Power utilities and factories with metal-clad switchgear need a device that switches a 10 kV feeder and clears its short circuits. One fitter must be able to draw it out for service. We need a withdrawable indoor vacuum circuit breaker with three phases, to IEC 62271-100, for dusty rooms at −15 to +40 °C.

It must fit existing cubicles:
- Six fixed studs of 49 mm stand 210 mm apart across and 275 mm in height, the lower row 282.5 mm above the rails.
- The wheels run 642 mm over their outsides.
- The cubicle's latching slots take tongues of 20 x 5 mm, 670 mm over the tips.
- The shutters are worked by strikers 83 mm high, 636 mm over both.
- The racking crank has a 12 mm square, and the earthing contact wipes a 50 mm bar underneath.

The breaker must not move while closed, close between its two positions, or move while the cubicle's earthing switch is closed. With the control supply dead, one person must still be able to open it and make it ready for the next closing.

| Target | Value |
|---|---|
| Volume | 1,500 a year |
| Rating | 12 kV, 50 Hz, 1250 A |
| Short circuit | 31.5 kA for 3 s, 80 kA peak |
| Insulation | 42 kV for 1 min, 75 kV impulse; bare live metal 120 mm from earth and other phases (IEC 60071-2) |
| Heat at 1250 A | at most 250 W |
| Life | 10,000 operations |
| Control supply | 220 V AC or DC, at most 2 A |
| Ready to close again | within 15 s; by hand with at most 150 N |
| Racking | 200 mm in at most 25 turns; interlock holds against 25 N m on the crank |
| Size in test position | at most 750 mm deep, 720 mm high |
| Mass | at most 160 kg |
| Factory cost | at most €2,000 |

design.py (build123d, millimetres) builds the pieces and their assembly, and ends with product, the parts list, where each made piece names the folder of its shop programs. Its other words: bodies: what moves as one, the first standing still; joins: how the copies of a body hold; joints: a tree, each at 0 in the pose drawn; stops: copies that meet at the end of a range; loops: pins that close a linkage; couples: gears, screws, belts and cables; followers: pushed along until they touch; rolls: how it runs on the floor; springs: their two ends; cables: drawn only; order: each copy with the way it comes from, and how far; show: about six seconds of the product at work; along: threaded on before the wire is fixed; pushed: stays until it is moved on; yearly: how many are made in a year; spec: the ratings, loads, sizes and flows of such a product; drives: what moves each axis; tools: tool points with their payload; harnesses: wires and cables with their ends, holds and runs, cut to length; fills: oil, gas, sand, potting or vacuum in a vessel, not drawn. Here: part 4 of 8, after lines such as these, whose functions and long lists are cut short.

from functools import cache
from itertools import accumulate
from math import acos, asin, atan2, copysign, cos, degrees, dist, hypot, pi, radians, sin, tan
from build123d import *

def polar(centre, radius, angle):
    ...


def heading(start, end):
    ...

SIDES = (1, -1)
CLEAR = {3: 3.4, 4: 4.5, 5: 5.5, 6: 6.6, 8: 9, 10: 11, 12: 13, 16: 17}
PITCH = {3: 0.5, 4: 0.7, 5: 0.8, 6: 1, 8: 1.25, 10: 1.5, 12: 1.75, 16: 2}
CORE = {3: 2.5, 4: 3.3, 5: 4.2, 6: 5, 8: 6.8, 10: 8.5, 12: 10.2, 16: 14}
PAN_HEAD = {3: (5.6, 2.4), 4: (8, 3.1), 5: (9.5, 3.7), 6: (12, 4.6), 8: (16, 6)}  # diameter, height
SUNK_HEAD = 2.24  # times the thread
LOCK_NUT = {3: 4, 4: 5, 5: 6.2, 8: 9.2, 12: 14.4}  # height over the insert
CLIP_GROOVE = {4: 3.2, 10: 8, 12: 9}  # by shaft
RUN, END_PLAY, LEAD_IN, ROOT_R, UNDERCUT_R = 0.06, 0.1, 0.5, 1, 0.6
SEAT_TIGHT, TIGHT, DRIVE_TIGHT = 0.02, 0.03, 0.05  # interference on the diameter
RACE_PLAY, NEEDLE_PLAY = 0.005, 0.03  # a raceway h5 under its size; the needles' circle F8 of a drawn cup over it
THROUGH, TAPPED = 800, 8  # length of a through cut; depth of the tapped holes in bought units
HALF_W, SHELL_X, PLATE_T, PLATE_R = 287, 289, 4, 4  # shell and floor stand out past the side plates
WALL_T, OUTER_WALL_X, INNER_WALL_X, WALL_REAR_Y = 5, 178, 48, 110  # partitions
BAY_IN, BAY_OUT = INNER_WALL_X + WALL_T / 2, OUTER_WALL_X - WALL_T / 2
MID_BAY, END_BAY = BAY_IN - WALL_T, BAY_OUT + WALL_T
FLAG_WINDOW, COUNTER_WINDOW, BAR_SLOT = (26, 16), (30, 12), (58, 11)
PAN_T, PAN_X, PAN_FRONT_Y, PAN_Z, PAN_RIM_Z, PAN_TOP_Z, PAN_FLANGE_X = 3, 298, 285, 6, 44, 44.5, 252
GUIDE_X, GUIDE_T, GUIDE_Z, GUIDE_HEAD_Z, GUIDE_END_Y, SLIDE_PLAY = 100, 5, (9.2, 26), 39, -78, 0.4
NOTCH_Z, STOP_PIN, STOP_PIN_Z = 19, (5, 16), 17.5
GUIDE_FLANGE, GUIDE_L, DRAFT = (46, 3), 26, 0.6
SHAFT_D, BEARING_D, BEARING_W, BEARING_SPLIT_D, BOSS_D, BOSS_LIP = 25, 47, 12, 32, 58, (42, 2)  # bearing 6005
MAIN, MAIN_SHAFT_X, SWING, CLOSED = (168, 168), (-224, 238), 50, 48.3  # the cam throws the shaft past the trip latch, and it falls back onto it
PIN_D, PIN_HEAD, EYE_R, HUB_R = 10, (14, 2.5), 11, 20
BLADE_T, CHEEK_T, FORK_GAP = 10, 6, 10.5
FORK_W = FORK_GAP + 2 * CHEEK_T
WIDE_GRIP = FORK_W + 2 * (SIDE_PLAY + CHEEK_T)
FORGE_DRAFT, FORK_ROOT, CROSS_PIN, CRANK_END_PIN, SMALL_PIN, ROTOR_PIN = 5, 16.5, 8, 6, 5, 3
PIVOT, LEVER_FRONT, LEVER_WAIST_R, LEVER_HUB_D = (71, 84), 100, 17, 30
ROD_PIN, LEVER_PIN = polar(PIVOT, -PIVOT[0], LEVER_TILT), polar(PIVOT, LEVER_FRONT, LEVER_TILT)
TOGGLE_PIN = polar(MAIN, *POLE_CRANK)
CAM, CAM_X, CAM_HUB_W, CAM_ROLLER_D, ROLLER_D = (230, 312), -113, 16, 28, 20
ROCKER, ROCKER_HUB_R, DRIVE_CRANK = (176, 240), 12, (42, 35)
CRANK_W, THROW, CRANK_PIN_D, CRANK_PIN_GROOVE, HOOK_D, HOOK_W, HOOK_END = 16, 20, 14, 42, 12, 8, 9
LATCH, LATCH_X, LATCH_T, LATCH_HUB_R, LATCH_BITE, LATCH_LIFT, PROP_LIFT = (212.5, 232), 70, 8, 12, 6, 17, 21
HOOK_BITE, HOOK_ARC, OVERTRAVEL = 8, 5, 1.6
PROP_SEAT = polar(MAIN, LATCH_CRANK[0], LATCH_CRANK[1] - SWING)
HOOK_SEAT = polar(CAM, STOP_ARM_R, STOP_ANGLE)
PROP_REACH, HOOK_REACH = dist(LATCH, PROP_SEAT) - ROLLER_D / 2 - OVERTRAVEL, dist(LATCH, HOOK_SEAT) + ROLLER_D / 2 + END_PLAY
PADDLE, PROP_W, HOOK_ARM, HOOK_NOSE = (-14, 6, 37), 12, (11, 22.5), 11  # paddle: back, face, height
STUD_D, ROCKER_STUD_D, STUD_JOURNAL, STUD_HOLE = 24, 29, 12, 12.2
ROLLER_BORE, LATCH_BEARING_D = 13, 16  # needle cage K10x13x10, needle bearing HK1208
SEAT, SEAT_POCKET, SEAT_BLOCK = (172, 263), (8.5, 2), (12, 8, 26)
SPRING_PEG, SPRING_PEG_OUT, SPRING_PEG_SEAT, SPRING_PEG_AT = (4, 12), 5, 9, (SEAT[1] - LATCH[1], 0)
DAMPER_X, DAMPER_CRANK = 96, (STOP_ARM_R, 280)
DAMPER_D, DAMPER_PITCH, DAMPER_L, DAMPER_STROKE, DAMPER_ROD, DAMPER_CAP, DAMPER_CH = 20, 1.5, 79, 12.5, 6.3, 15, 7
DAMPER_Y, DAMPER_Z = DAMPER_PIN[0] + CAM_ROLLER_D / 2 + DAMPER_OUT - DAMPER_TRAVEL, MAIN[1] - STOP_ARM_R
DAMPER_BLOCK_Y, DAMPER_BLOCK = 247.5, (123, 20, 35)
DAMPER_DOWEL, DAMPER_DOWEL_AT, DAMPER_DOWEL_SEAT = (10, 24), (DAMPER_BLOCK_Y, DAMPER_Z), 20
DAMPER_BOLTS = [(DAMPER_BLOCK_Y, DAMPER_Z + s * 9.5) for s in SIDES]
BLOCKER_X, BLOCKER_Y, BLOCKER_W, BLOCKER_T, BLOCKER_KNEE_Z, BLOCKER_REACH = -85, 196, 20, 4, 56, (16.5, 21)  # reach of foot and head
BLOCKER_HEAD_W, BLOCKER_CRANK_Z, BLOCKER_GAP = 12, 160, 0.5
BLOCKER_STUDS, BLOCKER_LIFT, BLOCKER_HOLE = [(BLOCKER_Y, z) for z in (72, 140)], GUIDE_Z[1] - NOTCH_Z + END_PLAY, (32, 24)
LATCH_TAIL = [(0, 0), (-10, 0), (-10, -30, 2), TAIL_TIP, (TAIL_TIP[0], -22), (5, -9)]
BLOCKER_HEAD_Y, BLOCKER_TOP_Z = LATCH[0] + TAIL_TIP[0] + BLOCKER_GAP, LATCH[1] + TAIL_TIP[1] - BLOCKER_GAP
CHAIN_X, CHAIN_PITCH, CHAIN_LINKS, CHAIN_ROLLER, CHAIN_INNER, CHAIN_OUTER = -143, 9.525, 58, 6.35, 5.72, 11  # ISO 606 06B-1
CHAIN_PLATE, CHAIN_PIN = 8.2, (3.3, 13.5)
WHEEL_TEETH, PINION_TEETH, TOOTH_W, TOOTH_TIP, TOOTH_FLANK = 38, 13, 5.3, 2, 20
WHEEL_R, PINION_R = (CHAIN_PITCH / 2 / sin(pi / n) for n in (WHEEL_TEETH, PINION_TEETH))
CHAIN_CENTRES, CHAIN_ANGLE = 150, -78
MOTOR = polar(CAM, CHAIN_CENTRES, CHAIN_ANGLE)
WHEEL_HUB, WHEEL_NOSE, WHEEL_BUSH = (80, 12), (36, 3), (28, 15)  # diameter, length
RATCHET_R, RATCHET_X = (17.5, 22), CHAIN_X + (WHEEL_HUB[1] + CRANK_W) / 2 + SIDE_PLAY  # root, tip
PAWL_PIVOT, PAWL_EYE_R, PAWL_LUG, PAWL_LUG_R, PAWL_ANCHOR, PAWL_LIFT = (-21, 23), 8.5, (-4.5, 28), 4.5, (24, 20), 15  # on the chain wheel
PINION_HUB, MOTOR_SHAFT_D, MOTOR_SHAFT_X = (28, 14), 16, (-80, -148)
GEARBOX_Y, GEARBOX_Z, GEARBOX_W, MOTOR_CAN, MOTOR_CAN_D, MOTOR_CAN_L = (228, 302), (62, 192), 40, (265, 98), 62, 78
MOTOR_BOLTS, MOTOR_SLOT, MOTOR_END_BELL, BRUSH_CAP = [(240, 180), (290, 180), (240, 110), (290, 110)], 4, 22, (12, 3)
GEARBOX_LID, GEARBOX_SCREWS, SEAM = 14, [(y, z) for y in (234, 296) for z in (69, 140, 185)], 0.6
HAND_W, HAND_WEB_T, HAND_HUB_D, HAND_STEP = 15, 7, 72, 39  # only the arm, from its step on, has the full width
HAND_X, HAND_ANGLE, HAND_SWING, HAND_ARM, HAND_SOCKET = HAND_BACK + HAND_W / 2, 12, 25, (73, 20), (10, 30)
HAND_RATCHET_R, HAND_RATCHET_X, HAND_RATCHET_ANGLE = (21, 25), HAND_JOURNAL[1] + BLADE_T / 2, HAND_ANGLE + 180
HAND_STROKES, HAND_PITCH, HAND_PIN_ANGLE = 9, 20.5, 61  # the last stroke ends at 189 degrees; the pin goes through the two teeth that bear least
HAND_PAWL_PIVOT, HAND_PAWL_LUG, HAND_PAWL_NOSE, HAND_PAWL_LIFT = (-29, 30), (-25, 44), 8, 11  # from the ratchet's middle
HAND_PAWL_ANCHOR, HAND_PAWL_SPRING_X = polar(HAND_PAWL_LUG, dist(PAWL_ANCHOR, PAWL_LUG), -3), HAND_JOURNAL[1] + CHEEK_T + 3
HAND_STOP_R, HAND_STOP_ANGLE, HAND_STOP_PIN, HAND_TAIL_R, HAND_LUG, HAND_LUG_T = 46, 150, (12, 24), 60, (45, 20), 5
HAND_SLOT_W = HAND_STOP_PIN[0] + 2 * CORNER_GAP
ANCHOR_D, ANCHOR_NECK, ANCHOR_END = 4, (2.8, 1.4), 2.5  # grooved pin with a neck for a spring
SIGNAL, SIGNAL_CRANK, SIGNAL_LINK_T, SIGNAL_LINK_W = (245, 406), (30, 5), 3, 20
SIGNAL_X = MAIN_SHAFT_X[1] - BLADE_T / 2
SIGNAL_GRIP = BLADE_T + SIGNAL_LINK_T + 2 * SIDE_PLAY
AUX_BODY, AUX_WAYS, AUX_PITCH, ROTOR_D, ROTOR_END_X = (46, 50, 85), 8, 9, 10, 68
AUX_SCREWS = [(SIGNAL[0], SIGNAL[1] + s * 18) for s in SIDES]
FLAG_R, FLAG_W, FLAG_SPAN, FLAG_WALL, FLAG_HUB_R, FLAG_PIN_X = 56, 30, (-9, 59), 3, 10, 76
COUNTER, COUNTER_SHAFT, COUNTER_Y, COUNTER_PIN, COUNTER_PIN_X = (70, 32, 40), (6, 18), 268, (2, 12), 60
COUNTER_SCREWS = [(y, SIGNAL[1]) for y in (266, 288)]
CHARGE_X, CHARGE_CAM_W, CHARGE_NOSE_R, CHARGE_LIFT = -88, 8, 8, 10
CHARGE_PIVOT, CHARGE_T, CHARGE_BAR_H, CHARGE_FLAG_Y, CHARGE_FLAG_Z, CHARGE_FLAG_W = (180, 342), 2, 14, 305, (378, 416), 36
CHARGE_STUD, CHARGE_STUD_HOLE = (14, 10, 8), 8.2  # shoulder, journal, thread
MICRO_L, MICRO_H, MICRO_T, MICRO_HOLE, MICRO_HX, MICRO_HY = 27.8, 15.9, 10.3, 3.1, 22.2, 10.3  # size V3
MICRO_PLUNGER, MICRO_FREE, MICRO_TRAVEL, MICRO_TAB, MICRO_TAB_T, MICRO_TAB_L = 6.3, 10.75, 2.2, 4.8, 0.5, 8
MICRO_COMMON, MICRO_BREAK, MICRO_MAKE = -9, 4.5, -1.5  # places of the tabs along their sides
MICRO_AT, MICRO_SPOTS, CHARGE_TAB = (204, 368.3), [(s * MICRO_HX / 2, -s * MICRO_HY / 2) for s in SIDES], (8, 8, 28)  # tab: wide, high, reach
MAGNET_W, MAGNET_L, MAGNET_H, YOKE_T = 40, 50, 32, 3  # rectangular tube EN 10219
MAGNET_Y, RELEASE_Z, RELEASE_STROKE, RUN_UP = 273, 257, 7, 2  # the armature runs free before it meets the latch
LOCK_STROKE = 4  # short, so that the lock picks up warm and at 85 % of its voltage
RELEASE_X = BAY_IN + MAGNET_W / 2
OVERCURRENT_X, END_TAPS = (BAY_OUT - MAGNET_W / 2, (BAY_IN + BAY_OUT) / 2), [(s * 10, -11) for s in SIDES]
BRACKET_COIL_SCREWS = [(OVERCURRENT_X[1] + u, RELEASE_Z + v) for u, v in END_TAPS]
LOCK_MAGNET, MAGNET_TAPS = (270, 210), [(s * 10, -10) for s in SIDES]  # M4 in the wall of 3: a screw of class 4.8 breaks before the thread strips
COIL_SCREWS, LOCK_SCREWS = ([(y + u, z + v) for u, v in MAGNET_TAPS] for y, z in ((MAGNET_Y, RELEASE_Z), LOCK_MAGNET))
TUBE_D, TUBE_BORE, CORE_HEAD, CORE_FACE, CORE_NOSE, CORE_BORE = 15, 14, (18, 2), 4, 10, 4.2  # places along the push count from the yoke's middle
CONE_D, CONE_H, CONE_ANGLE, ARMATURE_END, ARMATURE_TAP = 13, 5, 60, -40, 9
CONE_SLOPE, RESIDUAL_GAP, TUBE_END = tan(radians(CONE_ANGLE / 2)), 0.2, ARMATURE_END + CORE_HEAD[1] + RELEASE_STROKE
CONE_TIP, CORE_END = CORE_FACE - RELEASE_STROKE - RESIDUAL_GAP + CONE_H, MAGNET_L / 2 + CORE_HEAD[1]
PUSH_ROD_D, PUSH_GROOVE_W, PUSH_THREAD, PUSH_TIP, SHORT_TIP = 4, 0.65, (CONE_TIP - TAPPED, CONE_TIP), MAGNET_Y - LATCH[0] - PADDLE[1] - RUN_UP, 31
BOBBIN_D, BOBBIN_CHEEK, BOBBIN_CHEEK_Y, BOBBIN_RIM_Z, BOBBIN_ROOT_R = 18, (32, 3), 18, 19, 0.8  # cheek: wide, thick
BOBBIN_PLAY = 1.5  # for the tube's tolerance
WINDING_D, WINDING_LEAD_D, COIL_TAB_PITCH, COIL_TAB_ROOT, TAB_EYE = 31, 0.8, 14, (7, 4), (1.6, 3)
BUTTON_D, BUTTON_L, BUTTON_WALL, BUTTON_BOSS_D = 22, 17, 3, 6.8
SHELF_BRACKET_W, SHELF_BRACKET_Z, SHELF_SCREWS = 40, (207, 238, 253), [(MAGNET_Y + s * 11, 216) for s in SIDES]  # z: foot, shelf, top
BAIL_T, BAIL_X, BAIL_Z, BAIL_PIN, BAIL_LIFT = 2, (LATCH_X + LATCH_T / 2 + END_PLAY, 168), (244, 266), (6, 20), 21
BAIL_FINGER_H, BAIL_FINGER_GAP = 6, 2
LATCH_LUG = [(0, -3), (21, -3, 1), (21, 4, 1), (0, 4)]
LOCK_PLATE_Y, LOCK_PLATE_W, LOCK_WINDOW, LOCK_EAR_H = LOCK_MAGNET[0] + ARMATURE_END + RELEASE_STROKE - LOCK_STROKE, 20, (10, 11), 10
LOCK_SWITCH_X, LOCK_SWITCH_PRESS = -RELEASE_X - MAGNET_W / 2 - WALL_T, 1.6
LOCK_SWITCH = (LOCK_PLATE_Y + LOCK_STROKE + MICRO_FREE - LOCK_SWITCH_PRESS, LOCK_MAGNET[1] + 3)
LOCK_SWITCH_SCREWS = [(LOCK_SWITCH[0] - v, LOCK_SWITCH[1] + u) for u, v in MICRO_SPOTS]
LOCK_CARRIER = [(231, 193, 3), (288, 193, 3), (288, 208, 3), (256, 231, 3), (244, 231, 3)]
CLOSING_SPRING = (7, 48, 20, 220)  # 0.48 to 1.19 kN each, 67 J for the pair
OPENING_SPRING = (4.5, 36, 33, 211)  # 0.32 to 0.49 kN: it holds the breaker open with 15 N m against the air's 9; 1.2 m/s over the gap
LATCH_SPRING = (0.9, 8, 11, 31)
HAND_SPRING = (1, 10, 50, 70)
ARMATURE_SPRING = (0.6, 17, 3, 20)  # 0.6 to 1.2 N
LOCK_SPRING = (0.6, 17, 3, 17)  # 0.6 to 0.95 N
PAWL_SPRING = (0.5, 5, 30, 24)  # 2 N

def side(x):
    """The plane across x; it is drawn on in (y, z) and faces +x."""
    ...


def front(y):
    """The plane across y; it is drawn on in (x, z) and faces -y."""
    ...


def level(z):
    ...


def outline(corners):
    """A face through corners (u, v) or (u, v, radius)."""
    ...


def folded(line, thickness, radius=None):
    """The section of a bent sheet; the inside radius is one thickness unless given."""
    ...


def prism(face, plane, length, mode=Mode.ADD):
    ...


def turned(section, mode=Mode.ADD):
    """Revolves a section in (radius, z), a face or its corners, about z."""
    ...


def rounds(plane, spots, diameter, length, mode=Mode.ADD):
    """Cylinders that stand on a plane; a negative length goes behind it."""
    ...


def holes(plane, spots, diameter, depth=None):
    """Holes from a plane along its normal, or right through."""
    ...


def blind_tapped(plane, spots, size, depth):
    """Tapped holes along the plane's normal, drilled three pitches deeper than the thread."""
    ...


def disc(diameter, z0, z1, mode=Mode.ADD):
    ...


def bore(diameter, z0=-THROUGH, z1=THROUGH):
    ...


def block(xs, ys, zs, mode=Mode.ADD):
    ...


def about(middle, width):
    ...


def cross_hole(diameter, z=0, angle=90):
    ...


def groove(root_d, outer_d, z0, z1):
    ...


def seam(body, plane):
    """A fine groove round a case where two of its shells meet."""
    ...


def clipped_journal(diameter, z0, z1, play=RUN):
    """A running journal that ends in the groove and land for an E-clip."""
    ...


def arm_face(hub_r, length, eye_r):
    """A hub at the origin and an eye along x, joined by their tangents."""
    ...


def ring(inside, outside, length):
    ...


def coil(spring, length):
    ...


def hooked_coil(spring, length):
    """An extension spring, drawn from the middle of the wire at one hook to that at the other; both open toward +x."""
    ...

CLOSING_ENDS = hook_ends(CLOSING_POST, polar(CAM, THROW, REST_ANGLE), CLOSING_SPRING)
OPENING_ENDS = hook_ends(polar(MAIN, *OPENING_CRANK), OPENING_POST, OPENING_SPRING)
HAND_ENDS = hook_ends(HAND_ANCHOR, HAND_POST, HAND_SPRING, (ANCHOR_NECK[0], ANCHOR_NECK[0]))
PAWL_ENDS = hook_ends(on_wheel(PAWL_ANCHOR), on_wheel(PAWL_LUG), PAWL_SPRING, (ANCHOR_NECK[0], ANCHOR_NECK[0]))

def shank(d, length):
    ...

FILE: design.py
def link(length, width, thickness):
    with BuildPart() as part:
        with BuildSketch():
            with Locations((length / 2, 0)):
                SlotCenterToCenter(length, width)
            with Locations((0, 0), (length, 0)):
                Circle(PIN_D / 2, mode=Mode.SUBTRACT)
        extrude(amount=thickness / 2, both=True)
    return part.part


def make_toggle_link():
    return link(dist(TOGGLE_PIN, LEVER_PIN), 2 * EYE_R, BLADE_T)


def make_drive_link():
    return link(dist(MAIN, ROCKER), 2 * EYE_R, CHEEK_T)


def make_signal_link():
    return link(dist(MAIN, SIGNAL), SIGNAL_LINK_W, SIGNAL_LINK_T)


def make_lever_plate():
    with BuildPart() as part:
        prism(arm_face(LEVER_WAIST_R, LEVER_FRONT, EYE_R), level(-CHEEK_T / 2), CHEEK_T)
        prism(Rot(0, 0, 180) * arm_face(LEVER_WAIST_R, PIVOT[0], EYE_R), level(-CHEEK_T / 2), CHEEK_T)
        holes(level(0), [(-PIVOT[0], 0), (0, 0), (LEVER_FRONT, 0)], PIN_D)
    return part.part


def make_lever_hub():
    return ring(PIN_D, LEVER_HUB_D, FORK_GAP)


def make_roller():
    return ring(ROLLER_BORE, ROLLER_D, BLADE_T)


def make_cam_roller():
    return ring(ROLLER_BORE, CAM_ROLLER_D, BLADE_T)


def make_needle_cage():
    return ring(PIN_D, ROLLER_BORE, BLADE_T)


def make_latch_bearing():
    return ring(STUD_JOURNAL + NEEDLE_PLAY, LATCH_BEARING_D, LATCH_T)


def headed_pin(grip, play=RUN):
    """The middle of its grip lies at the origin, the head toward -z."""
    start = -grip / 2
    with BuildPart() as part:
        disc(PIN_HEAD[0], start - PIN_HEAD[1], start)
        clipped_journal(PIN_D, start, grip / 2 + END_PLAY, play)
    return part.part


def ground_pin(grip, play=RUN):
    """The grinding wheel runs out into a round undercut at the head."""
    with BuildPart() as part:
        add(headed_pin(grip, play))
        with Locations((0, 0, UNDERCUT_R + END_PLAY - grip / 2)):
            Torus(PIN_D / 2, UNDERCUT_R, mode=Mode.SUBTRACT)
    return part.part


def make_link_pin():
    return ground_pin(FORK_W)


def make_long_pin():
    return ground_pin(WIDE_GRIP)


def make_roller_pin():
    """The inner race of a roller's needles."""
    return ground_pin(FORK_W, RACE_PLAY)


def make_rocker_pin():
    """Its middle is the inner race of the cam roller's needles; the drive links run on its ends."""
    with BuildPart() as part:
        add(make_long_pin())
        disc(PIN_D - RACE_PLAY, *about(0, FORK_W))
    return part.part


def make_short_pin():
    return headed_pin(SIGNAL_GRIP)


def stud(middle_x, width, shoulder_d=STUD_D, journal_d=STUD_JOURNAL, thread=12, play=RUN):
    """Stands on a partition, which its nut draws it against, and carries a lever of that width."""
    shoulder = abs(middle_x) - BAY_IN - width / 2 - END_PLAY
    with BuildPart() as part:
        disc(shoulder_d, 0, shoulder)
        clipped_journal(journal_d, shoulder, shoulder + width + 2 * END_PLAY, play)
        shank(thread, round(WALL_T + LOCK_NUT[thread] + 1.5 * PITCH[thread]))
    return part.part


def race_stud(beside, play):
    """Its journal is the inner race of a latch's needles, with that much room beside the latch."""
    return stud(LATCH_X + beside / 2, LATCH_T + beside, play=play)


def make_latch_stud():
    return race_stud(0, RACE_PLAY)


def make_trip_stud():
    """Carries the trip bail beside the latch."""
    return race_stud(BAIL_T + END_PLAY, RACE_PLAY)


def make_rocker_stud():
    return stud(CAM_X, FORK_W, ROCKER_STUD_D)


def make_flag_stud():
    return stud(CHARGE_X, CHARGE_T, *CHARGE_STUD)


def make_blocker_stud():
    return stud(BLOCKER_X, BLOCKER_T, *CHARGE_STUD)


def latch(seat, corners, *lugs):
    """A hub, the paddle that the release pushes, and an arm whose corners are given along the line to the roller's seat."""
    back, face, high = PADDLE
    with BuildPart() as part:
        disc(2 * LATCH_HUB_R, *about(0, LATCH_T))
        prism(outline([(face, 0), (face, high, 2), (back, high), (back, high / 2), (-face, 0)]), level(-LATCH_T / 2), LATCH_T)
        prism(Rot(0, 0, heading(LATCH, seat)) * outline(corners), level(-LATCH_T / 2), LATCH_T)
        for lug in lugs:
            prism(outline(lug), level(-LATCH_T / 2), LATCH_T)
        fillet([edge for edge in part.edges().filter_by(Axis.Z) if edge.is_interior], ROOT_R)
        bore(LATCH_BEARING_D - SEAT_TIGHT)
        holes(side(back), [SPRING_PEG_AT], SPRING_PEG[0], SPRING_PEG_SEAT)  # for the peg that the spring sits on
    return part.part


def prop(reach):
    edges = (-LATCH_BITE, PROP_W - LATCH_BITE)
    with BuildPart() as part:
        add(latch(PROP_SEAT, [(0, edges[0]), *[(reach + PROP_W, edge) for edge in edges], (0, edges[1])]))
        disc(2 * reach, -LATCH_T, LATCH_T, Mode.INTERSECT)
    return part.part


def make_trip_latch():
    """Props the latch crank's roller with 1400 N. Its face is an arc about its pivot and both run on needles, so 19 to 27 N on the paddle free it."""
    return prop(PROP_REACH)


def hook(face_r):
    reach, (inner, outer), crown, lean = HOOK_REACH, HOOK_ARM, face_r / cos(radians(HOOK_ARC)), tan(radians(HOOK_ARC))
    face = [(crown - inner * lean, inner, 2), (crown, 0, face_r), (crown - HOOK_BITE * lean, -HOOK_BITE)]
    return latch(HOOK_SEAT, [(0, 0), (PADDLE[2], 0), (reach - ROLLER_D, inner), *face, (reach + HOOK_NOSE / 2, -HOOK_BITE),
                             (reach + HOOK_NOSE, inner, 4), (reach - HOOK_NOSE / 2, outer, 4), (reach - CAM_ROLLER_D, outer, 4),
                             (PADDLE[2] + 1, LATCH_T)], LATCH_TAIL, LATCH_LUG)


def make_closing_latch():
    """Hooks over the stop arm's roller, which pulls with 380 N just past the springs' dead centre. Its face too is an arc about its pivot."""
    return hook(HOOK_REACH)


def make_close_blocker():
    """Its foot rides on a guide bar; between test and service its head stands in the way of the closing latch's tail.
    The head is dressed to its gap under the tail when the truck is fitted."""
    (rear, fore), (heel, toe), (foot, head) = about(BLOCKER_Y, BLOCKER_W), about(MAIN[0], BLOCKER_W), BLOCKER_REACH
    low, knee, nose, half = BLOCKER_KNEE_Z, BLOCKER_KNEE_Z + BLOCKER_W, BLOCKER_HEAD_Y + BLOCKER_HEAD_W, BLOCKER_T / 2
    high = BLOCKER_CRANK_Z + BLOCKER_HEAD_Y - rear
    with BuildPart() as part:
        prism(outline([(heel, low), (toe, low), (fore, low, PLATE_R), (fore, BLOCKER_CRANK_Z, PLATE_R), (nose, BLOCKER_CRANK_Z + nose - fore, PLATE_R),
                       (nose, high), (BLOCKER_HEAD_Y, high), (rear, BLOCKER_CRANK_Z, PLATE_R), (rear, knee, PLATE_R), (heel, knee, PLATE_R)]),
              side(-half), BLOCKER_T)
        prism(folded([(-foot, NOTCH_Z), (half, NOTCH_Z), (half, low)], BLOCKER_T), front(toe), BLOCKER_W)
        prism(folded([(head, BLOCKER_TOP_Z), (-half, BLOCKER_TOP_Z), (-half, high)], BLOCKER_T), front(nose), BLOCKER_HEAD_W)
        with BuildSketch(side(0)):
            with Locations(*[(y, z - BLOCKER_LIFT / 2) for y, z in BLOCKER_STUDS]):
                SlotCenterToCenter(BLOCKER_LIFT, CHARGE_STUD[1] + 2 * END_PLAY, rotation=90)
        extrude(amount=BLOCKER_T, both=True, mode=Mode.SUBTRACT)
    return part.part


def make_latch_spring():
    return coil(LATCH_SPRING, LATCH[0] + PADDLE[0] - SEAT[0])


def make_closing_spring():
    return hooked_coil(CLOSING_SPRING, dist(*CLOSING_ENDS))


def make_opening_spring():
    return hooked_coil(OPENING_SPRING, dist(*OPENING_ENDS))


def make_damper_body():
    high = (Align.CENTER, Align.CENTER, Align.MAX)
    with BuildPart() as body:
        Cylinder(DAMPER_D / 2 - DAMPER_PITCH, DAMPER_L, align=high)
        with Locations((0, 0, -3)):
            Cylinder(DAMPER_D / 2, DAMPER_L - 3 - 0.4 * DAMPER_D, align=high)
        with Locations((0, 0.37 * DAMPER_D + 5, 0.3 * DAMPER_D - DAMPER_L), (0, -0.37 * DAMPER_D - 5, 0.3 * DAMPER_D - DAMPER_L)):
            Box(DAMPER_D, 10, DAMPER_D, align=high, mode=Mode.SUBTRACT)  # spanner flats
        Cylinder(DAMPER_ROD / 2 + 0.1, DAMPER_STROKE + 2 * DAMPER_ROD + 2, align=high, mode=Mode.SUBTRACT)
    return body.part


def make_damper_rod():
    with BuildPart() as rod:
        with Locations((0, 0, -2 * DAMPER_ROD)):
            Cylinder(DAMPER_ROD / 2, DAMPER_STROKE + 3 + 2 * DAMPER_ROD, align=(Align.CENTER, Align.CENTER, Align.MIN))
        with Locations((0, 0, DAMPER_STROKE + 3)):
            Cylinder(DAMPER_CAP / 2, DAMPER_CH, align=(Align.CENTER, Align.CENTER, Align.MIN))
        chamfer(rod.edges().group_by(Axis.Z)[-1], 0.3 * DAMPER_CH)
    return rod.part

def make_damper_block():
    """Spans the bay, bolted to one partition and dowelled to the other, so that both take the blow in their own plane."""
    long, deep, high = DAMPER_BLOCK
    with BuildPart() as part:
        block((0, long), about(0, deep), about(0, high))
        holes(front(0), [(DAMPER_X - BAY_IN, 0)], DAMPER_D)
        blind_tapped(side(0), [(0, z - DAMPER_Z) for _, z in DAMPER_BOLTS], 8, 2 * TAPPED)
        holes(side(long), [(0, 0)], DAMPER_DOWEL[0], -DAMPER_DOWEL_SEAT)
    return part.part


# ================================================================ releases
# One magnet serves to trip, to close, as overcurrent release and as closing lock; only winding, push rod and spring differ.
# Yoke, bobbin and winding lie along y and push toward -y; the turned pieces push along their z.
def make_magnet_yoke():
    with BuildPart() as part:
        with BuildSketch():
            RectangleRounded(MAGNET_W, MAGNET_L, 2 * YOKE_T)
            RectangleRounded(MAGNET_W - 2 * YOKE_T, MAGNET_L - 2 * YOKE_T, YOKE_T, mode=Mode.SUBTRACT)
        extrude(amount=MAGNET_H / 2, both=True)
        holes(front(0), [(0, 0)], TUBE_D)
        holes(side(0), MAGNET_TAPS, 4)
        holes(front(MAGNET_L / 2), END_TAPS, 4, YOKE_T)
    return part.part


def coil_tab_corners():
    """Tab 4.8 x 0.5 to IEC 61210, with a dovetail that is moulded into the bobbin."""
    (wide, deep), half = COIL_TAB_ROOT, MICRO_TAB / 2
    right = [(wide / 2, -deep, LEAD_IN), (half, -1, LEAD_IN), (half, MICRO_TAB_L, 1)]
    return right + [(-u, v, radius) for u, v, radius in right[::-1]]


def make_coil_tab():
    with BuildPart() as part:
        prism(outline(coil_tab_corners()), level(-MICRO_TAB_T / 2), MICRO_TAB_T)
        holes(level(0), [(0, MICRO_TAB_L - TAB_EYE[1])], TAB_EYE[0])
    return part.part


COIL_TAB_PLACES = [Pos(x, BOBBIN_CHEEK_Y, BOBBIN_RIM_Z) * Rot(90, 0, 0) for x in about(0, COIL_TAB_PITCH)]


def make_bobbin():
    """Its square cheeks keep it from turning in the yoke; it is glued against the wall that holds the core."""
    half, r = MAGNET_L / 2 - YOKE_T, TUBE_D / 2 + RUN
    mouth, tube, (inner, outer) = r + half * tan(radians(DRAFT)), BOBBIN_D / 2, about(BOBBIN_CHEEK_Y, BOBBIN_CHEEK[1] - 3 * END_PLAY)
    end = [(tube, inner, BOBBIN_ROOT_R), (tube + ROOT_R, inner), (tube + ROOT_R, outer), (tube, outer, BOBBIN_ROOT_R)]
    spigots = [(tube, half - BOBBIN_PLAY), (0, half - BOBBIN_PLAY), (0, -half), (tube, -half)]
    with BuildPart() as part:
        revolve(outline(end + spigots + [(u, -v, *bend) for u, v, *bend in end[::-1]]), Axis.Y)
        for s, top in zip(SIDES, (BOBBIN_RIM_Z, MAGNET_H / 2)):
            with BuildSketch() as cheek:
                with Locations((0, s * BOBBIN_CHEEK_Y)):
                    Rectangle(*BOBBIN_CHEEK)
            for reach in (top, -MAGNET_H / 2):
                extrude(cheek.sketch, amount=reach, taper=DRAFT)
        revolve(outline([(0, -half), (mouth, -half), (r, 0), (mouth, half), (0, half)]), Axis.Y, mode=Mode.SUBTRACT)
        add([place * make_coil_tab() for place in COIL_TAB_PLACES], mode=Mode.SUBTRACT)
    return part.part


def winding():
    """Both ends run up the bobbin's cheek and are wrapped round the tabs."""
    half, r = BOBBIN_CHEEK_Y - BOBBIN_CHEEK[1] / 2, WINDING_LEAD_D / 2
    with BuildPart() as part:
        revolve(outline([(BOBBIN_D / 2, -half, BOBBIN_ROOT_R), (WINDING_D / 2, -half), (WINDING_D / 2, half), (BOBBIN_D / 2, half, BOBBIN_ROOT_R)]), Axis.Y)
        for x in about(0, COIL_TAB_PITCH):
            start, top = (x, half - 2 * r, BOBBIN_D / 2), BOBBIN_RIM_Z + r + END_PLAY
            with BuildLine() as lead:
                FilletPolyline(start, (*start[:2], top), (x, BOBBIN_CHEEK_Y - MICRO_TAB_T / 2 - r, top), radius=2 * r)
            with BuildSketch(Plane(start)) as section:
                Circle(r)
            sweep(section.sketch, lead.wire())
            with BuildSketch(Plane((x, BOBBIN_CHEEK_Y, top))) as wrap:
                RectangleRounded(MICRO_TAB + 4 * r, MICRO_TAB_T + 4 * r, 2 * r)
                Rectangle(MICRO_TAB, MICRO_TAB_T, mode=Mode.SUBTRACT)
            extrude(wrap.sketch, amount=r + END_PLAY / 2, both=True)
    return part.part


def make_release_winding():
    return winding()


def make_overcurrent_winding():
    return winding()


def make_lock_winding():
    return winding()


def make_magnet_core():
    """Pressed into the yoke up to its head; the cone in its face gives the pull at the start of the stroke."""
    neck, head, seat, nose = MAGNET_L / 2, CORE_HEAD[0] / 2, (TUBE_D + TIGHT) / 2, (TUBE_BORE + DRIVE_TIGHT) / 2
    with BuildPart() as part:
        turned([(CORE_BORE / 2, CORE_FACE + (CONE_D - CORE_BORE) / 2 / CONE_SLOPE), (CONE_D / 2, CORE_FACE), (nose, CORE_FACE),
                (nose, CORE_FACE + CORE_NOSE), (seat, CORE_FACE + CORE_NOSE + 1), (seat, neck), (head, neck), (head, CORE_END), (CORE_BORE / 2, CORE_END)])
    return part.part


def make_guide_tube():
    return ring(TUBE_BORE, TUBE_D, CORE_FACE + CORE_NOSE - TUBE_END)


def make_armature():
    """Its head stops on the brass tube a little before the cones meet, so that it drops off."""
    r, head, land, neck = (TUBE_BORE - END_PLAY) / 2, CORE_HEAD[0] / 2, CONE_TIP - CONE_H, ARMATURE_END + CORE_HEAD[1]
    cone = CONE_D / 2 - 2 * END_PLAY
    with BuildPart() as part:
        turned([(0, ARMATURE_END), (head, ARMATURE_END), (head, neck), (r, neck), (r, land), (cone, land),
                (cone - CONE_H * CONE_SLOPE, CONE_TIP), (0, CONE_TIP)])
        blind_tapped(level(CONE_TIP), [(0, 0)], PUSH_ROD_D, -ARMATURE_TAP)
        blind_tapped(level(ARMATURE_END), [(0, 0)], 4, ARMATURE_TAP)
    return part.part


def push_rod(tip, stroke=RELEASE_STROKE):
    """Not magnetic. The clip in its groove lies on the core's head at rest, and so sets the stroke."""
    r, root, clip = PUSH_ROD_D / 2, CLIP_GROOVE[PUSH_ROD_D], CORE_END + stroke - RELEASE_STROKE
    with BuildPart() as part:
        turned([(0, PUSH_THREAD[0]), (r - LEAD_IN, PUSH_THREAD[0]), (r, PUSH_THREAD[0] + LEAD_IN), (r, tip, r - LEAD_IN), (0, tip)])
        groove(root, PUSH_ROD_D, clip, clip + PUSH_GROOVE_W)
    return part.part


def make_push_rod():
    return push_rod(PUSH_TIP)


def make_short_push_rod():
    return push_rod(SHORT_TIP)


def make_lock_rod():
    return push_rod(SHORT_TIP + LOCK_STROKE - RELEASE_STROKE, LOCK_STROKE)


ARMATURE_SPRING_Z = (ARMATURE_END + CORE_HEAD[1], -MAGNET_L / 2)


def make_armature_spring():
    return coil(ARMATURE_SPRING, ARMATURE_SPRING_Z[1] - ARMATURE_SPRING_Z[0])


def make_lock_spring():
    return coil(LOCK_SPRING, ARMATURE_SPRING_Z[1] - ARMATURE_SPRING_Z[0] + LOCK_STROKE - RELEASE_STROKE)


def button_moulding():
    r, boss, crown, taper = BUTTON_D / 2, BUTTON_BOSS_D / 2, BUTTON_L - BUTTON_WALL, BUTTON_L * tan(radians(DRAFT))
    with BuildPart() as part:
        turned([(r - BUTTON_WALL, 0), (r, 0), (r - taper, BUTTON_L, BUTTON_WALL), (0, BUTTON_L), (0, crown + 1), (CORE[4] / 2 - taper, crown + 1),
                (CORE[4] / 2, 0), (boss - taper, 0), (boss, crown, LEAD_IN), (r - BUTTON_WALL - taper, crown, ROOT_R)])
    return part.part


def make_push_button():
    """A cap whose tapped boss is screwed against the armature's end."""
    with BuildPart() as part:
        add(button_moulding())
        blind_tapped(level(0), [(0, 0)], 4, ARMATURE_TAP)
    return part.part


def make_magnet_bracket():
    """Reaches under the first overcurrent release and carries the second by its end wall."""
    (foot, shelf, top), (tip, root), face = SHELF_BRACKET_Z, about(OVERCURRENT_X[1], MAGNET_W), MAGNET_Y + MAGNET_L / 2 + PLATE_T
    with BuildPart() as part:
        prism(folded([(BAY_OUT, MAGNET_Y - SHELF_BRACKET_W / 2), (BAY_OUT, face), (tip, face)], PLATE_T), level(foot), shelf - foot)
        prism(outline([(tip, shelf), (root, shelf), (root, top, PLATE_R), (tip, top, PLATE_R)]), front(face), PLATE_T)
        holes(front(0), [(OVERCURRENT_X[1], RELEASE_Z)], CORE_HEAD[0] + 1)
        holes(front(0), BRACKET_COIL_SCREWS, CLEAR[4])
        holes(side(0), SHELF_SCREWS, CLEAR[5])
    return part.part


def make_trip_bail():
    """Lies on the push rods of both overcurrent releases; its finger lifts the trip latch."""
    (inner, outer), (low, high), web = BAIL_X, BAIL_Z, MAGNET_Y - SHORT_TIP
    finger, knee = LATCH[0] + PADDLE[1] + BAIL_FINGER_GAP, web - 5 * BAIL_T
    leg = outline([polar(LATCH, EYE_R, -60), (knee, low - BAIL_T), (knee + BAIL_T, low), (knee + BAIL_T, high), (knee - BAIL_T, high),
                   (knee - BAIL_T, high - 2 * BAIL_FINGER_H), polar(LATCH, EYE_R, 125)])
    with BuildPart() as part:
        prism(folded([(outer, knee), (outer, web), (inner, web), (inner, knee)], BAIL_T), level(low), high - low)
        prism(folded([(LATCH_X - LATCH_T / 2 - 1, finger), (inner + BAIL_T, finger), (inner + BAIL_T, knee)], BAIL_T), level(high), -BAIL_FINGER_H)
        for x, pivot_d in ((inner, STUD_JOURNAL), (outer - BAIL_T, BAIL_PIN[0])):
            prism(leg, side(x), BAIL_T)
            rounds(side(x), [LATCH], 2 * EYE_R, BAIL_T)
            holes(side(x), [LATCH], pivot_d + 2 * END_PLAY, BAIL_T)
    return part.part


def make_lock_plate():
    """Its window holds the closing latch's lug until the lock magnet draws it off; the closing magnet's push rod guides it.
    Its ear is bent to set the microswitch."""
    (left, right), low, high = about(-RELEASE_X, LOCK_PLATE_W), LOCK_MAGNET[1] - LOCK_PLATE_W / 2, RELEASE_Z + LOCK_PLATE_W / 2
    (under, over), tip = about(LOCK_SWITCH[1] + MICRO_PLUNGER, LOCK_EAR_H), LOCK_SWITCH_X - MICRO_T
    with BuildPart() as part:
        with BuildSketch(front(LOCK_PLATE_Y)):
            add(outline([(left, low, PLATE_R), (right, low, PLATE_R), (right, high, PLATE_R), (left, high, PLATE_R), (left, over, BAIL_T),
                         (tip, over, BAIL_T), (tip, under, BAIL_T), (left, under, BAIL_T)]))
            with Locations((-RELEASE_X, LATCH[1] + LATCH_LUG[-1][1] + 2 * SLIDE_PLAY)):
                Rectangle(*LOCK_WINDOW, align=(Align.CENTER, Align.MAX), mode=Mode.SUBTRACT)
        extrude(amount=BAIL_T)
        holes(front(0), [(-RELEASE_X, z) for z in (LOCK_MAGNET[1], RELEASE_Z)], CLEAR[4])
    return part.part


def make_lock_switch_carrier():
    with BuildPart() as part:
        prism(outline(LOCK_CARRIER), side(0), WALL_T)
        with Locations(*[Plane((0, *spot), z_dir=(-1, 0, 0)) for spot in LOCK_SCREWS]):
            CounterSinkHole(CLEAR[4] / 2, SUNK_HEAD * 2, WALL_T, counter_sink_angle=90)
        holes(side(0), LOCK_SWITCH_SCREWS, 3)
    return part.part


# ================================================================ charging
CHAIN_WRAP = degrees(acos((WHEEL_R - PINION_R) / CHAIN_CENTRES))  # from the line of centres to where a run leaves a wheel
WHEEL_PITCHES, PINION_PITCHES = WHEEL_TEETH * (1 - CHAIN_WRAP / 180), PINION_TEETH * CHAIN_WRAP / 180
RUN_PITCHES = (CHAIN_LINKS - WHEEL_PITCHES - PINION_PITCHES) / 2


def chain_joint(k):
    """Joint k, counted from the back of the chain wheel, which lies at the origin with the pinion along x."""
    if k > CHAIN_LINKS / 2:
        x, y = chain_joint(CHAIN_LINKS - k)
        return x, -y
    along = (k - WHEEL_PITCHES / 2) / RUN_PITCHES
    if along <= 0:
        return polar((0, 0), WHEEL_R, 180 - 360 * k / WHEEL_TEETH)
    if along >= 1:
        return polar((CHAIN_CENTRES, 0), PINION_R, 360 * (CHAIN_LINKS / 2 - k) / PINION_TEETH)
    start, end = polar((0, 0), WHEEL_R, CHAIN_WRAP), polar((CHAIN_CENTRES, 0), PINION_R, CHAIN_WRAP)
    return polar(start, along * dist(start, end), heading(start, end))


def make_chain():
    joints = [chain_joint(k) for k in range(CHAIN_LINKS)]
    with BuildSketch() as plates:
        with Locations(*joints):
            Circle(CHAIN_PLATE / 2)
        with Locations(*[Location(a, heading(a, b)) for a, b in zip(joints, joints[1:] + joints[:1])]):
            Rectangle(CHAIN_PITCH, CHAIN_ROLLER, align=(Align.MIN, Align.CENTER))
    with BuildPart() as part:
        rounds(level(-CHAIN_INNER / 2), joints, CHAIN_ROLLER, CHAIN_INNER)
        for s in SIDES:
            prism(plates.face(), level(s * CHAIN_INNER / 2), s * (CHAIN_OUTER - CHAIN_INNER) / 2)
        rounds(level(-CHAIN_PIN[1] / 2), joints, *CHAIN_PIN)
    return part.part


def tooth_gap(inset=0):
    """Half of a gap that opens toward +x, from the roller's centre: bottom, root of the flank, mouth."""
    seat = CHAIN_ROLLER / 2 + RUN - inset
    root = polar((0, 0), seat, 90 + TOOTH_FLANK)
    return (-seat, 0), root, polar(root, CHAIN_ROLLER, TOOTH_FLANK)


def sprocket_face(teeth, pitch_r):
    """A tooth gap lies on +x."""
    bottom, root, mouth = tooth_gap()
    with BuildSketch() as gap:
        with BuildLine():
            ThreePointArc(root, bottom, (root[0], -root[1]))
            Polyline((root[0], -root[1]), (mouth[0], -mouth[1]), mouth, root)
        make_face()
    with BuildSketch() as sketch:
        Circle(pitch_r + TOOTH_TIP)
        with PolarLocations(pitch_r, teeth):
            add(gap.sketch, mode=Mode.SUBTRACT)
    return sketch.face()


def make_chain_wheel():
    """Runs loose on the camshaft and carries the pawl."""
    back, face = about(0, WHEEL_HUB[1])
    with BuildPart() as part:
        prism(sprocket_face(WHEEL_TEETH, WHEEL_R), level(-TOOTH_W / 2), TOOTH_W)
        disc(WHEEL_HUB[0], back, face)
        disc(WHEEL_NOSE[0], back - WHEEL_NOSE[1], back)
        bore(WHEEL_BUSH[0] - TIGHT)
        holes(level(0), [PAWL_PIVOT], PIN_D)
        holes(level(0), [PAWL_ANCHOR], ANCHOR_D - DRIVE_TIGHT)
    return part.part


def make_wheel_bush():
    return ring(SHAFT_D + RUN, *WHEEL_BUSH)


def make_ratchet():
    """Its one tooth lies on +y. Past dead centre the springs draw it away from the pawl, so the motor runs down without loading the latch."""
    root, tip = RATCHET_R
    with BuildPart() as part:
        with BuildSketch() as snail:
            with BuildLine():
                CenterArc((0, 0), root, 90, 180)
                CenterArc((0, (tip - root) / 2), (tip + root) / 2, 270, 180)
                Line((0, tip), (0, root))
            make_face()
            fillet(snail.vertices().sort_by_distance((0, root, 0))[0], LEAD_IN)
        extrude(amount=CRANK_W / 2, both=True)
        bore(SHAFT_D)
        cross_hole(CROSS_PIN, angle=0)
    return part.part


def make_pawl():
    """As it lies on the chain wheel. Its pivot stands outside the tooth's line of push, so the load keeps it in."""
    (rear, rise), (lug, top), root = PAWL_PIVOT, PAWL_LUG, RATCHET_R[0]
    with BuildPart() as part:
        prism(outline([(rear, root), (0, root, UNDERCUT_R), (0, top + PAWL_LUG_R, PAWL_LUG_R), (rear, rise + PAWL_EYE_R - 1)]), level(-BLADE_T / 2), BLADE_T)
        rounds(level(-BLADE_T / 2), [PAWL_PIVOT], 2 * PAWL_EYE_R, BLADE_T)
        holes(level(0), [PAWL_PIVOT], PIN_D)
        holes(level(0), [(lug, top)], ANCHOR_D - DRIVE_TIGHT)
    return part.part


def make_pawl_spring():
    return hooked_coil(PAWL_SPRING, dist(*PAWL_ENDS))


PINION_PIN_Z = (TOOTH_W + PINION_HUB[1]) / 2 + 2


def make_chain_pinion():
    with BuildPart() as part:
        prism(sprocket_face(PINION_TEETH, PINION_R), level(-TOOTH_W / 2), TOOTH_W)
        disc(PINION_HUB[0], 0, TOOTH_W / 2 + PINION_HUB[1])
        bore(MOTOR_SHAFT_D)
        cross_hole(SMALL_PIN, PINION_PIN_Z)
    return part.part


def make_motor_case():
    """Its mounting face lies on x = 0."""
    with BuildPart() as part:
        block((-GEARBOX_W, 0), GEARBOX_Y, GEARBOX_Z)
        fillet(part.edges().filter_by(Axis.X), TAPPED)
        rounds(side(-GEARBOX_W), [MOTOR_CAN], MOTOR_CAN_D, -MOTOR_CAN_L)
        fillet(part.edges().sort_by(Axis.X)[0], PLATE_R)
        rounds(side(-GEARBOX_W), [MOTOR], 2 * MOTOR_SHAFT_D, -2 * MOTOR_SHAFT_D)
        rounds(side(-GEARBOX_W), GEARBOX_SCREWS, PAN_HEAD[3][0], -1)
        bell = MOTOR_END_BELL - GEARBOX_W - MOTOR_CAN_L
        for x in (-GEARBOX_LID, bell):
            seam(part.part, side(x))
        rounds(level(MOTOR_CAN[1] - MOTOR_CAN_D / 2 - BRUSH_CAP[1]), [(bell - TAPPED, MOTOR_CAN[0])], BRUSH_CAP[0], MOTOR_CAN_D + 2 * BRUSH_CAP[1])
        holes(side(MOTOR_SHAFT_X[0] + BAY_IN + END_PLAY), [MOTOR], MOTOR_SHAFT_D + RUN, -MOTOR_CAN_L)
        holes(side(0), MOTOR_BOLTS, 6, -2 * TAPPED)
    return part.part


def make_motor_shaft():
    with BuildPart() as part:
        disc(MOTOR_SHAFT_D, *[x - CHAIN_X for x in MOTOR_SHAFT_X])
        cross_hole(SMALL_PIN, PINION_PIN_Z)
    return part.part


def lever_slot(width):
    start, end = about(HAND_STOP_ANGLE - HAND_ANGLE + HAND_SWING / 2, HAND_SWING - 2 * degrees(SLIDE_PLAY / HAND_STOP_R))
    with BuildSketch() as sketch:
        SlotArc(Edge.make_circle(HAND_STOP_R, start_angle=start, end_angle=end), width)
    return sketch.face()


def on_lever(spot):
    """Where a spot that is given from the hand ratchet's middle lies on the charging lever."""
    return polar((0, 0), hypot(*spot), HAND_RATCHET_ANGLE - HAND_ANGLE + heading((0, 0), spot))


def lever_outline():
    with BuildSketch() as sketch:
        for spot, eye_r in ((HAND_PAWL_PIVOT, PAWL_EYE_R + 1), (HAND_PAWL_ANCHOR, HAND_LUG_T)):
            add(arm_face(HAND_HUB_D / 2, hypot(*spot), eye_r), rotation=heading((0, 0), on_lever(spot)))
        Rectangle(*HAND_ARM, align=(Align.MIN, Align.CENTER))
        with Locations((HAND_LUG[0], HAND_LUG[1] / 2)):
            SlotCenterToCenter(HAND_LUG[1], 2 * HAND_LUG_T, rotation=90)
        add(lever_slot(2 * (HAND_TAIL_R - HAND_STOP_R)))
    return sketch.face()


def make_charging_lever():
    """Runs loose on the camshaft and carries the hand pawl. It takes a bar in its socket; a post in the curved slot limits the stroke."""
    back = -HAND_W / 2
    with BuildPart() as part:
        prism(lever_outline(), level(back), HAND_W)
        prism(lever_slot(HAND_SLOT_W), level(back), HAND_W, Mode.SUBTRACT)
        block((-THROUGH, HAND_STEP), about(0, THROUGH), (back + HAND_WEB_T, HAND_W), Mode.SUBTRACT)
        block(about(HAND_LUG[0], 2 * HAND_LUG_T), (HAND_ARM[1] / 2, 2 * HAND_LUG[1]), (back + HAND_LUG_T, HAND_W), Mode.SUBTRACT)
        holes(level(0), [HAND_LUG, on_lever(HAND_PAWL_ANCHOR)], ANCHOR_D - DRIVE_TIGHT)
        holes(level(0), [on_lever(HAND_PAWL_PIVOT)], PIN_D)
        holes(side(HAND_ARM[0]), [(0, 0)], HAND_SOCKET[0], -HAND_SOCKET[1])
        bore(SHAFT_D)
    return part.part


def make_hand_ratchet():
    """The first stroke's tooth lies on +y, with a spare one ahead of it. The teeth end just past the springs' dead centre,
    so the lever runs free once they are charged."""
    root, tip = HAND_RATCHET_R
    start, *faces = (90 + k * HAND_PITCH for k in range(-2, HAND_STROKES))
    teeth = [corner for angle in faces for corner in (polar((0, 0), tip, angle), (*polar((0, 0), root, angle), LEAD_IN))]
    with BuildPart() as part:
        with BuildSketch():
            Circle(root)
            add(outline([(0, 0), polar((0, 0), root, start), *teeth[:-1]]))
        extrude(amount=BLADE_T / 2, both=True)
        bore(SHAFT_D)
        cross_hole(SMALL_PIN, angle=HAND_PIN_ANGLE)
    return part.part


def make_hand_pawl():
    """As it lies on the hand ratchet; the load keeps it in."""
    (rear, rise), root, plane = HAND_PAWL_PIVOT, HAND_RATCHET_R[0], level(-CHEEK_T / 2)
    with BuildPart() as part:
        prism(outline([(rear, rise), (0, root, UNDERCUT_R), (0, root + HAND_PAWL_NOSE, 2), (rear, rise + HAND_PAWL_NOSE)]), plane, CHEEK_T)
        prism(Location(HAND_PAWL_PIVOT, heading(HAND_PAWL_PIVOT, HAND_PAWL_LUG)) * arm_face(PAWL_EYE_R, dist(HAND_PAWL_PIVOT, HAND_PAWL_LUG), PAWL_LUG_R),
              plane, CHEEK_T)
        holes(level(0), [HAND_PAWL_PIVOT], PIN_D)
        holes(level(0), [HAND_PAWL_LUG], ANCHOR_D - DRIVE_TIGHT)
    return part.part


def make_lever_spring():
    return hooked_coil(HAND_SPRING, dist(*HAND_ENDS))


# ================================================================ signals and control
def make_auxiliary_switch():
    """Its mounting face lies on z = 0; each way has two terminal pockets above and two below."""
    deep, high, long = AUX_BODY
    first = -(long + (AUX_WAYS - 1) * AUX_PITCH) / 2
    with BuildPart() as part:
        block(about(0, deep), about(0, high), (-long, 0))
        chamfer(part.edges().filter_by(Axis.Z), PAN_T)
        for k in range(AUX_WAYS + 1):
            seam(part.part, level(first + (k - 0.5) * AUX_PITCH))
        wafers = [first + k * AUX_PITCH for k in range(AUX_WAYS)]
        with Locations(*[(a * deep / 3, b * high / 2, z) for a in SIDES for b in SIDES for z in wafers]):
            Box(TAPPED, 2 * TAPPED, AUX_PITCH - 2, mode=Mode.SUBTRACT)
        for s in SIDES:  # heads of the terminal screws
            rounds(side(s * deep / 2), [(b * (high / 2 - 2 * PAN_T - LEAD_IN), z) for b in SIDES for z in wafers], PAN_HEAD[3][0], s * PAN_HEAD[3][1])
        bore(ROTOR_D + RUN)
        holes(level(0), [(0, z - SIGNAL[1]) for _, z in AUX_SCREWS], 4, -TAPPED)
    return part.part


def make_auxiliary_rotor():
    with BuildPart() as part:
        disc(ROTOR_D, ROTOR_END_X, MAIN_SHAFT_X[1])
        cross_hole(ROTOR_PIN, FLAG_PIN_X)
        cross_hole(ROTOR_PIN, SIGNAL_X, SIGNAL_CRANK[1] + 90)
    return part.part


def flag_moulding():
    """A drum sector: one half shows in the window when open, the other when closed."""
    (low, high), step = about(0, FLAG_W), ROTOR_END_X - LATCH_X
    web, taper, hub, nose = high - FLAG_WALL, FLAG_W * tan(radians(DRAFT)), ROTOR_D / 2 + FLAG_WALL, COUNTER_SHAFT[0] / 2 + FLAG_WALL
    section = outline([(hub - 1, high), (hub - 1, web), (FLAG_R - FLAG_WALL, web, 1), (FLAG_R - FLAG_WALL + taper, low), (FLAG_R - taper, low),
                       (FLAG_R, web), (FLAG_R, high)])
    with BuildPart() as part:
        revolve(Rot(0, 0, FLAG_SPAN[0]) * (Plane.XZ * section), Axis.Z, FLAG_SPAN[1] - FLAG_SPAN[0])
        for angle, way in zip(FLAG_SPAN, SIDES):
            prism(outline([(0, web), (0, low), (way * taper, low)]), Plane(Rot(0, 0, angle) * side(0).location), FLAG_R, Mode.SUBTRACT)
        cored = [nose - FLAG_WALL - taper, hub - FLAG_WALL - taper]
        turned([(cored[0], low), (nose - taper, low), (nose, step - FLAG_WALL), (hub - taper, step - 1), (hub, web), (hub, high),
                (cored[1], high), (cored[1] - taper, step), (cored[0] - taper, step)])
    return part.part


def make_position_flag():
    """Its hub is reamed for the rotor and for the counter's shaft, and pinned to both."""
    with BuildPart() as part:
        add(flag_moulding())
        bore(ROTOR_D, ROTOR_END_X - LATCH_X, FLAG_W)
        bore(COUNTER_SHAFT[0])
        for x, diameter in ((FLAG_PIN_X, ROTOR_PIN), (COUNTER_PIN_X, COUNTER_PIN[0])):
            holes(front(ROTOR_D), [(0, x - LATCH_X)], diameter, 2 * ROTOR_D)
    return part.part


def make_counter_case():
    deep, high, wide = COUNTER
    rear, face = about(COUNTER_Y - SIGNAL[0], deep)
    with BuildPart() as part:
        block((rear, face), about(0, high), (-wide, 0))
        fillet(part.edges().filter_by(Axis.Z), PAN_T)
        block((face - 1, face), about(0, COUNTER_WINDOW[1]), about(-wide / 2, COUNTER_WINDOW[0]), Mode.SUBTRACT)
        bore(COUNTER_SHAFT[0] + RUN, -TAPPED - END_PLAY, 0)
        holes(level(0), [(y - SIGNAL[0], 0) for y, _ in COUNTER_SCREWS], 4, -TAPPED)
    return part.part


def make_counter_shaft():
    with BuildPart() as part:
        disc(COUNTER_SHAFT[0], -TAPPED, COUNTER_SHAFT[1])
        cross_hole(COUNTER_PIN[0], COUNTER_PIN_X - MID_BAY)
    return part.part


def make_charge_flag():
    """Lies on the charge cam; lifted, it shows its lower half and its tab presses the three microswitches."""
    low = CAM[1] + HUB_R
    high, bend_y, (foot, top) = low + CHARGE_BAR_H, CHARGE_FLAG_Y - 2 * CHARGE_T, CHARGE_FLAG_Z
    mast, (wide, rise, reach) = bend_y - CHARGE_BAR_H, CHARGE_TAB
    with BuildPart() as part:
        prism(outline([(CHARGE_PIVOT[0], low), (bend_y, low, PLATE_R), (bend_y, top), (mast, top), (mast, high, PLATE_R), (CHARGE_PIVOT[0], high)]),
              side(-CHARGE_T / 2), CHARGE_T)
        prism(folded([(reach, high + rise), (-CHARGE_T / 2, high + rise), (-CHARGE_T / 2, high)], CHARGE_T), front(MICRO_AT[0] + MICRO_PLUNGER + wide / 2), wide)
        rounds(side(-CHARGE_T / 2), [CHARGE_PIVOT], 2 * (CHARGE_PIVOT[1] - low), CHARGE_T)
        prism(folded([(CHARGE_T / 2, mast), (CHARGE_T / 2, CHARGE_FLAG_Y), (-CHARGE_FLAG_W, CHARGE_FLAG_Y)], CHARGE_T), level(foot), top - foot)
        holes(side(0), [CHARGE_PIVOT], CHARGE_STUD[1] + 2 * END_PLAY)
    return part.part


def make_micro_body():
    mid = MICRO_T / 2
    with BuildPart() as body:
        with Locations((0, 0, mid)):
            Box(MICRO_L, MICRO_H, MICRO_T)
        fillet(body.edges().filter_by(Axis.Z), 1)
        with Locations(*[(s * MICRO_HX / 2, -s * MICRO_HY / 2, mid) for s in (-1, 1)]):
            Cylinder(MICRO_HOLE / 2, MICRO_T, mode=Mode.SUBTRACT)
        with Locations((0, 0, MICRO_T)):
            Box(14, 8, 0.5, mode=Mode.SUBTRACT)  # the sunk field for the ratings
        with Locations(Location((MICRO_PLUNGER, MICRO_H / 2, mid), (90, 0, 0))):
            Cylinder(1.7, 12, mode=Mode.SUBTRACT)
        with Locations((MICRO_COMMON, -MICRO_H / 2 - MICRO_TAB_L / 2 + 0.5, mid)):
            Box(MICRO_TAB_T, MICRO_TAB_L + 1, MICRO_TAB)  # common
        with Locations(*[(MICRO_L / 2 + MICRO_TAB_L / 2 - 0.5, y, mid) for y in (MICRO_BREAK, MICRO_MAKE)]):
            Box(MICRO_TAB_L + 1, MICRO_TAB_T, MICRO_TAB)  # normally closed, normally open
        with Locations(Location((MICRO_COMMON, -MICRO_H / 2 - MICRO_TAB_L + 3, mid), (0, 90, 0))):
            Cylinder(0.8, 3, mode=Mode.SUBTRACT)
        with Locations(Location((MICRO_L / 2 + MICRO_TAB_L - 3, 1.5, mid), (90, 0, 0))):
            Cylinder(0.8, 9, mode=Mode.SUBTRACT)
    return body.part
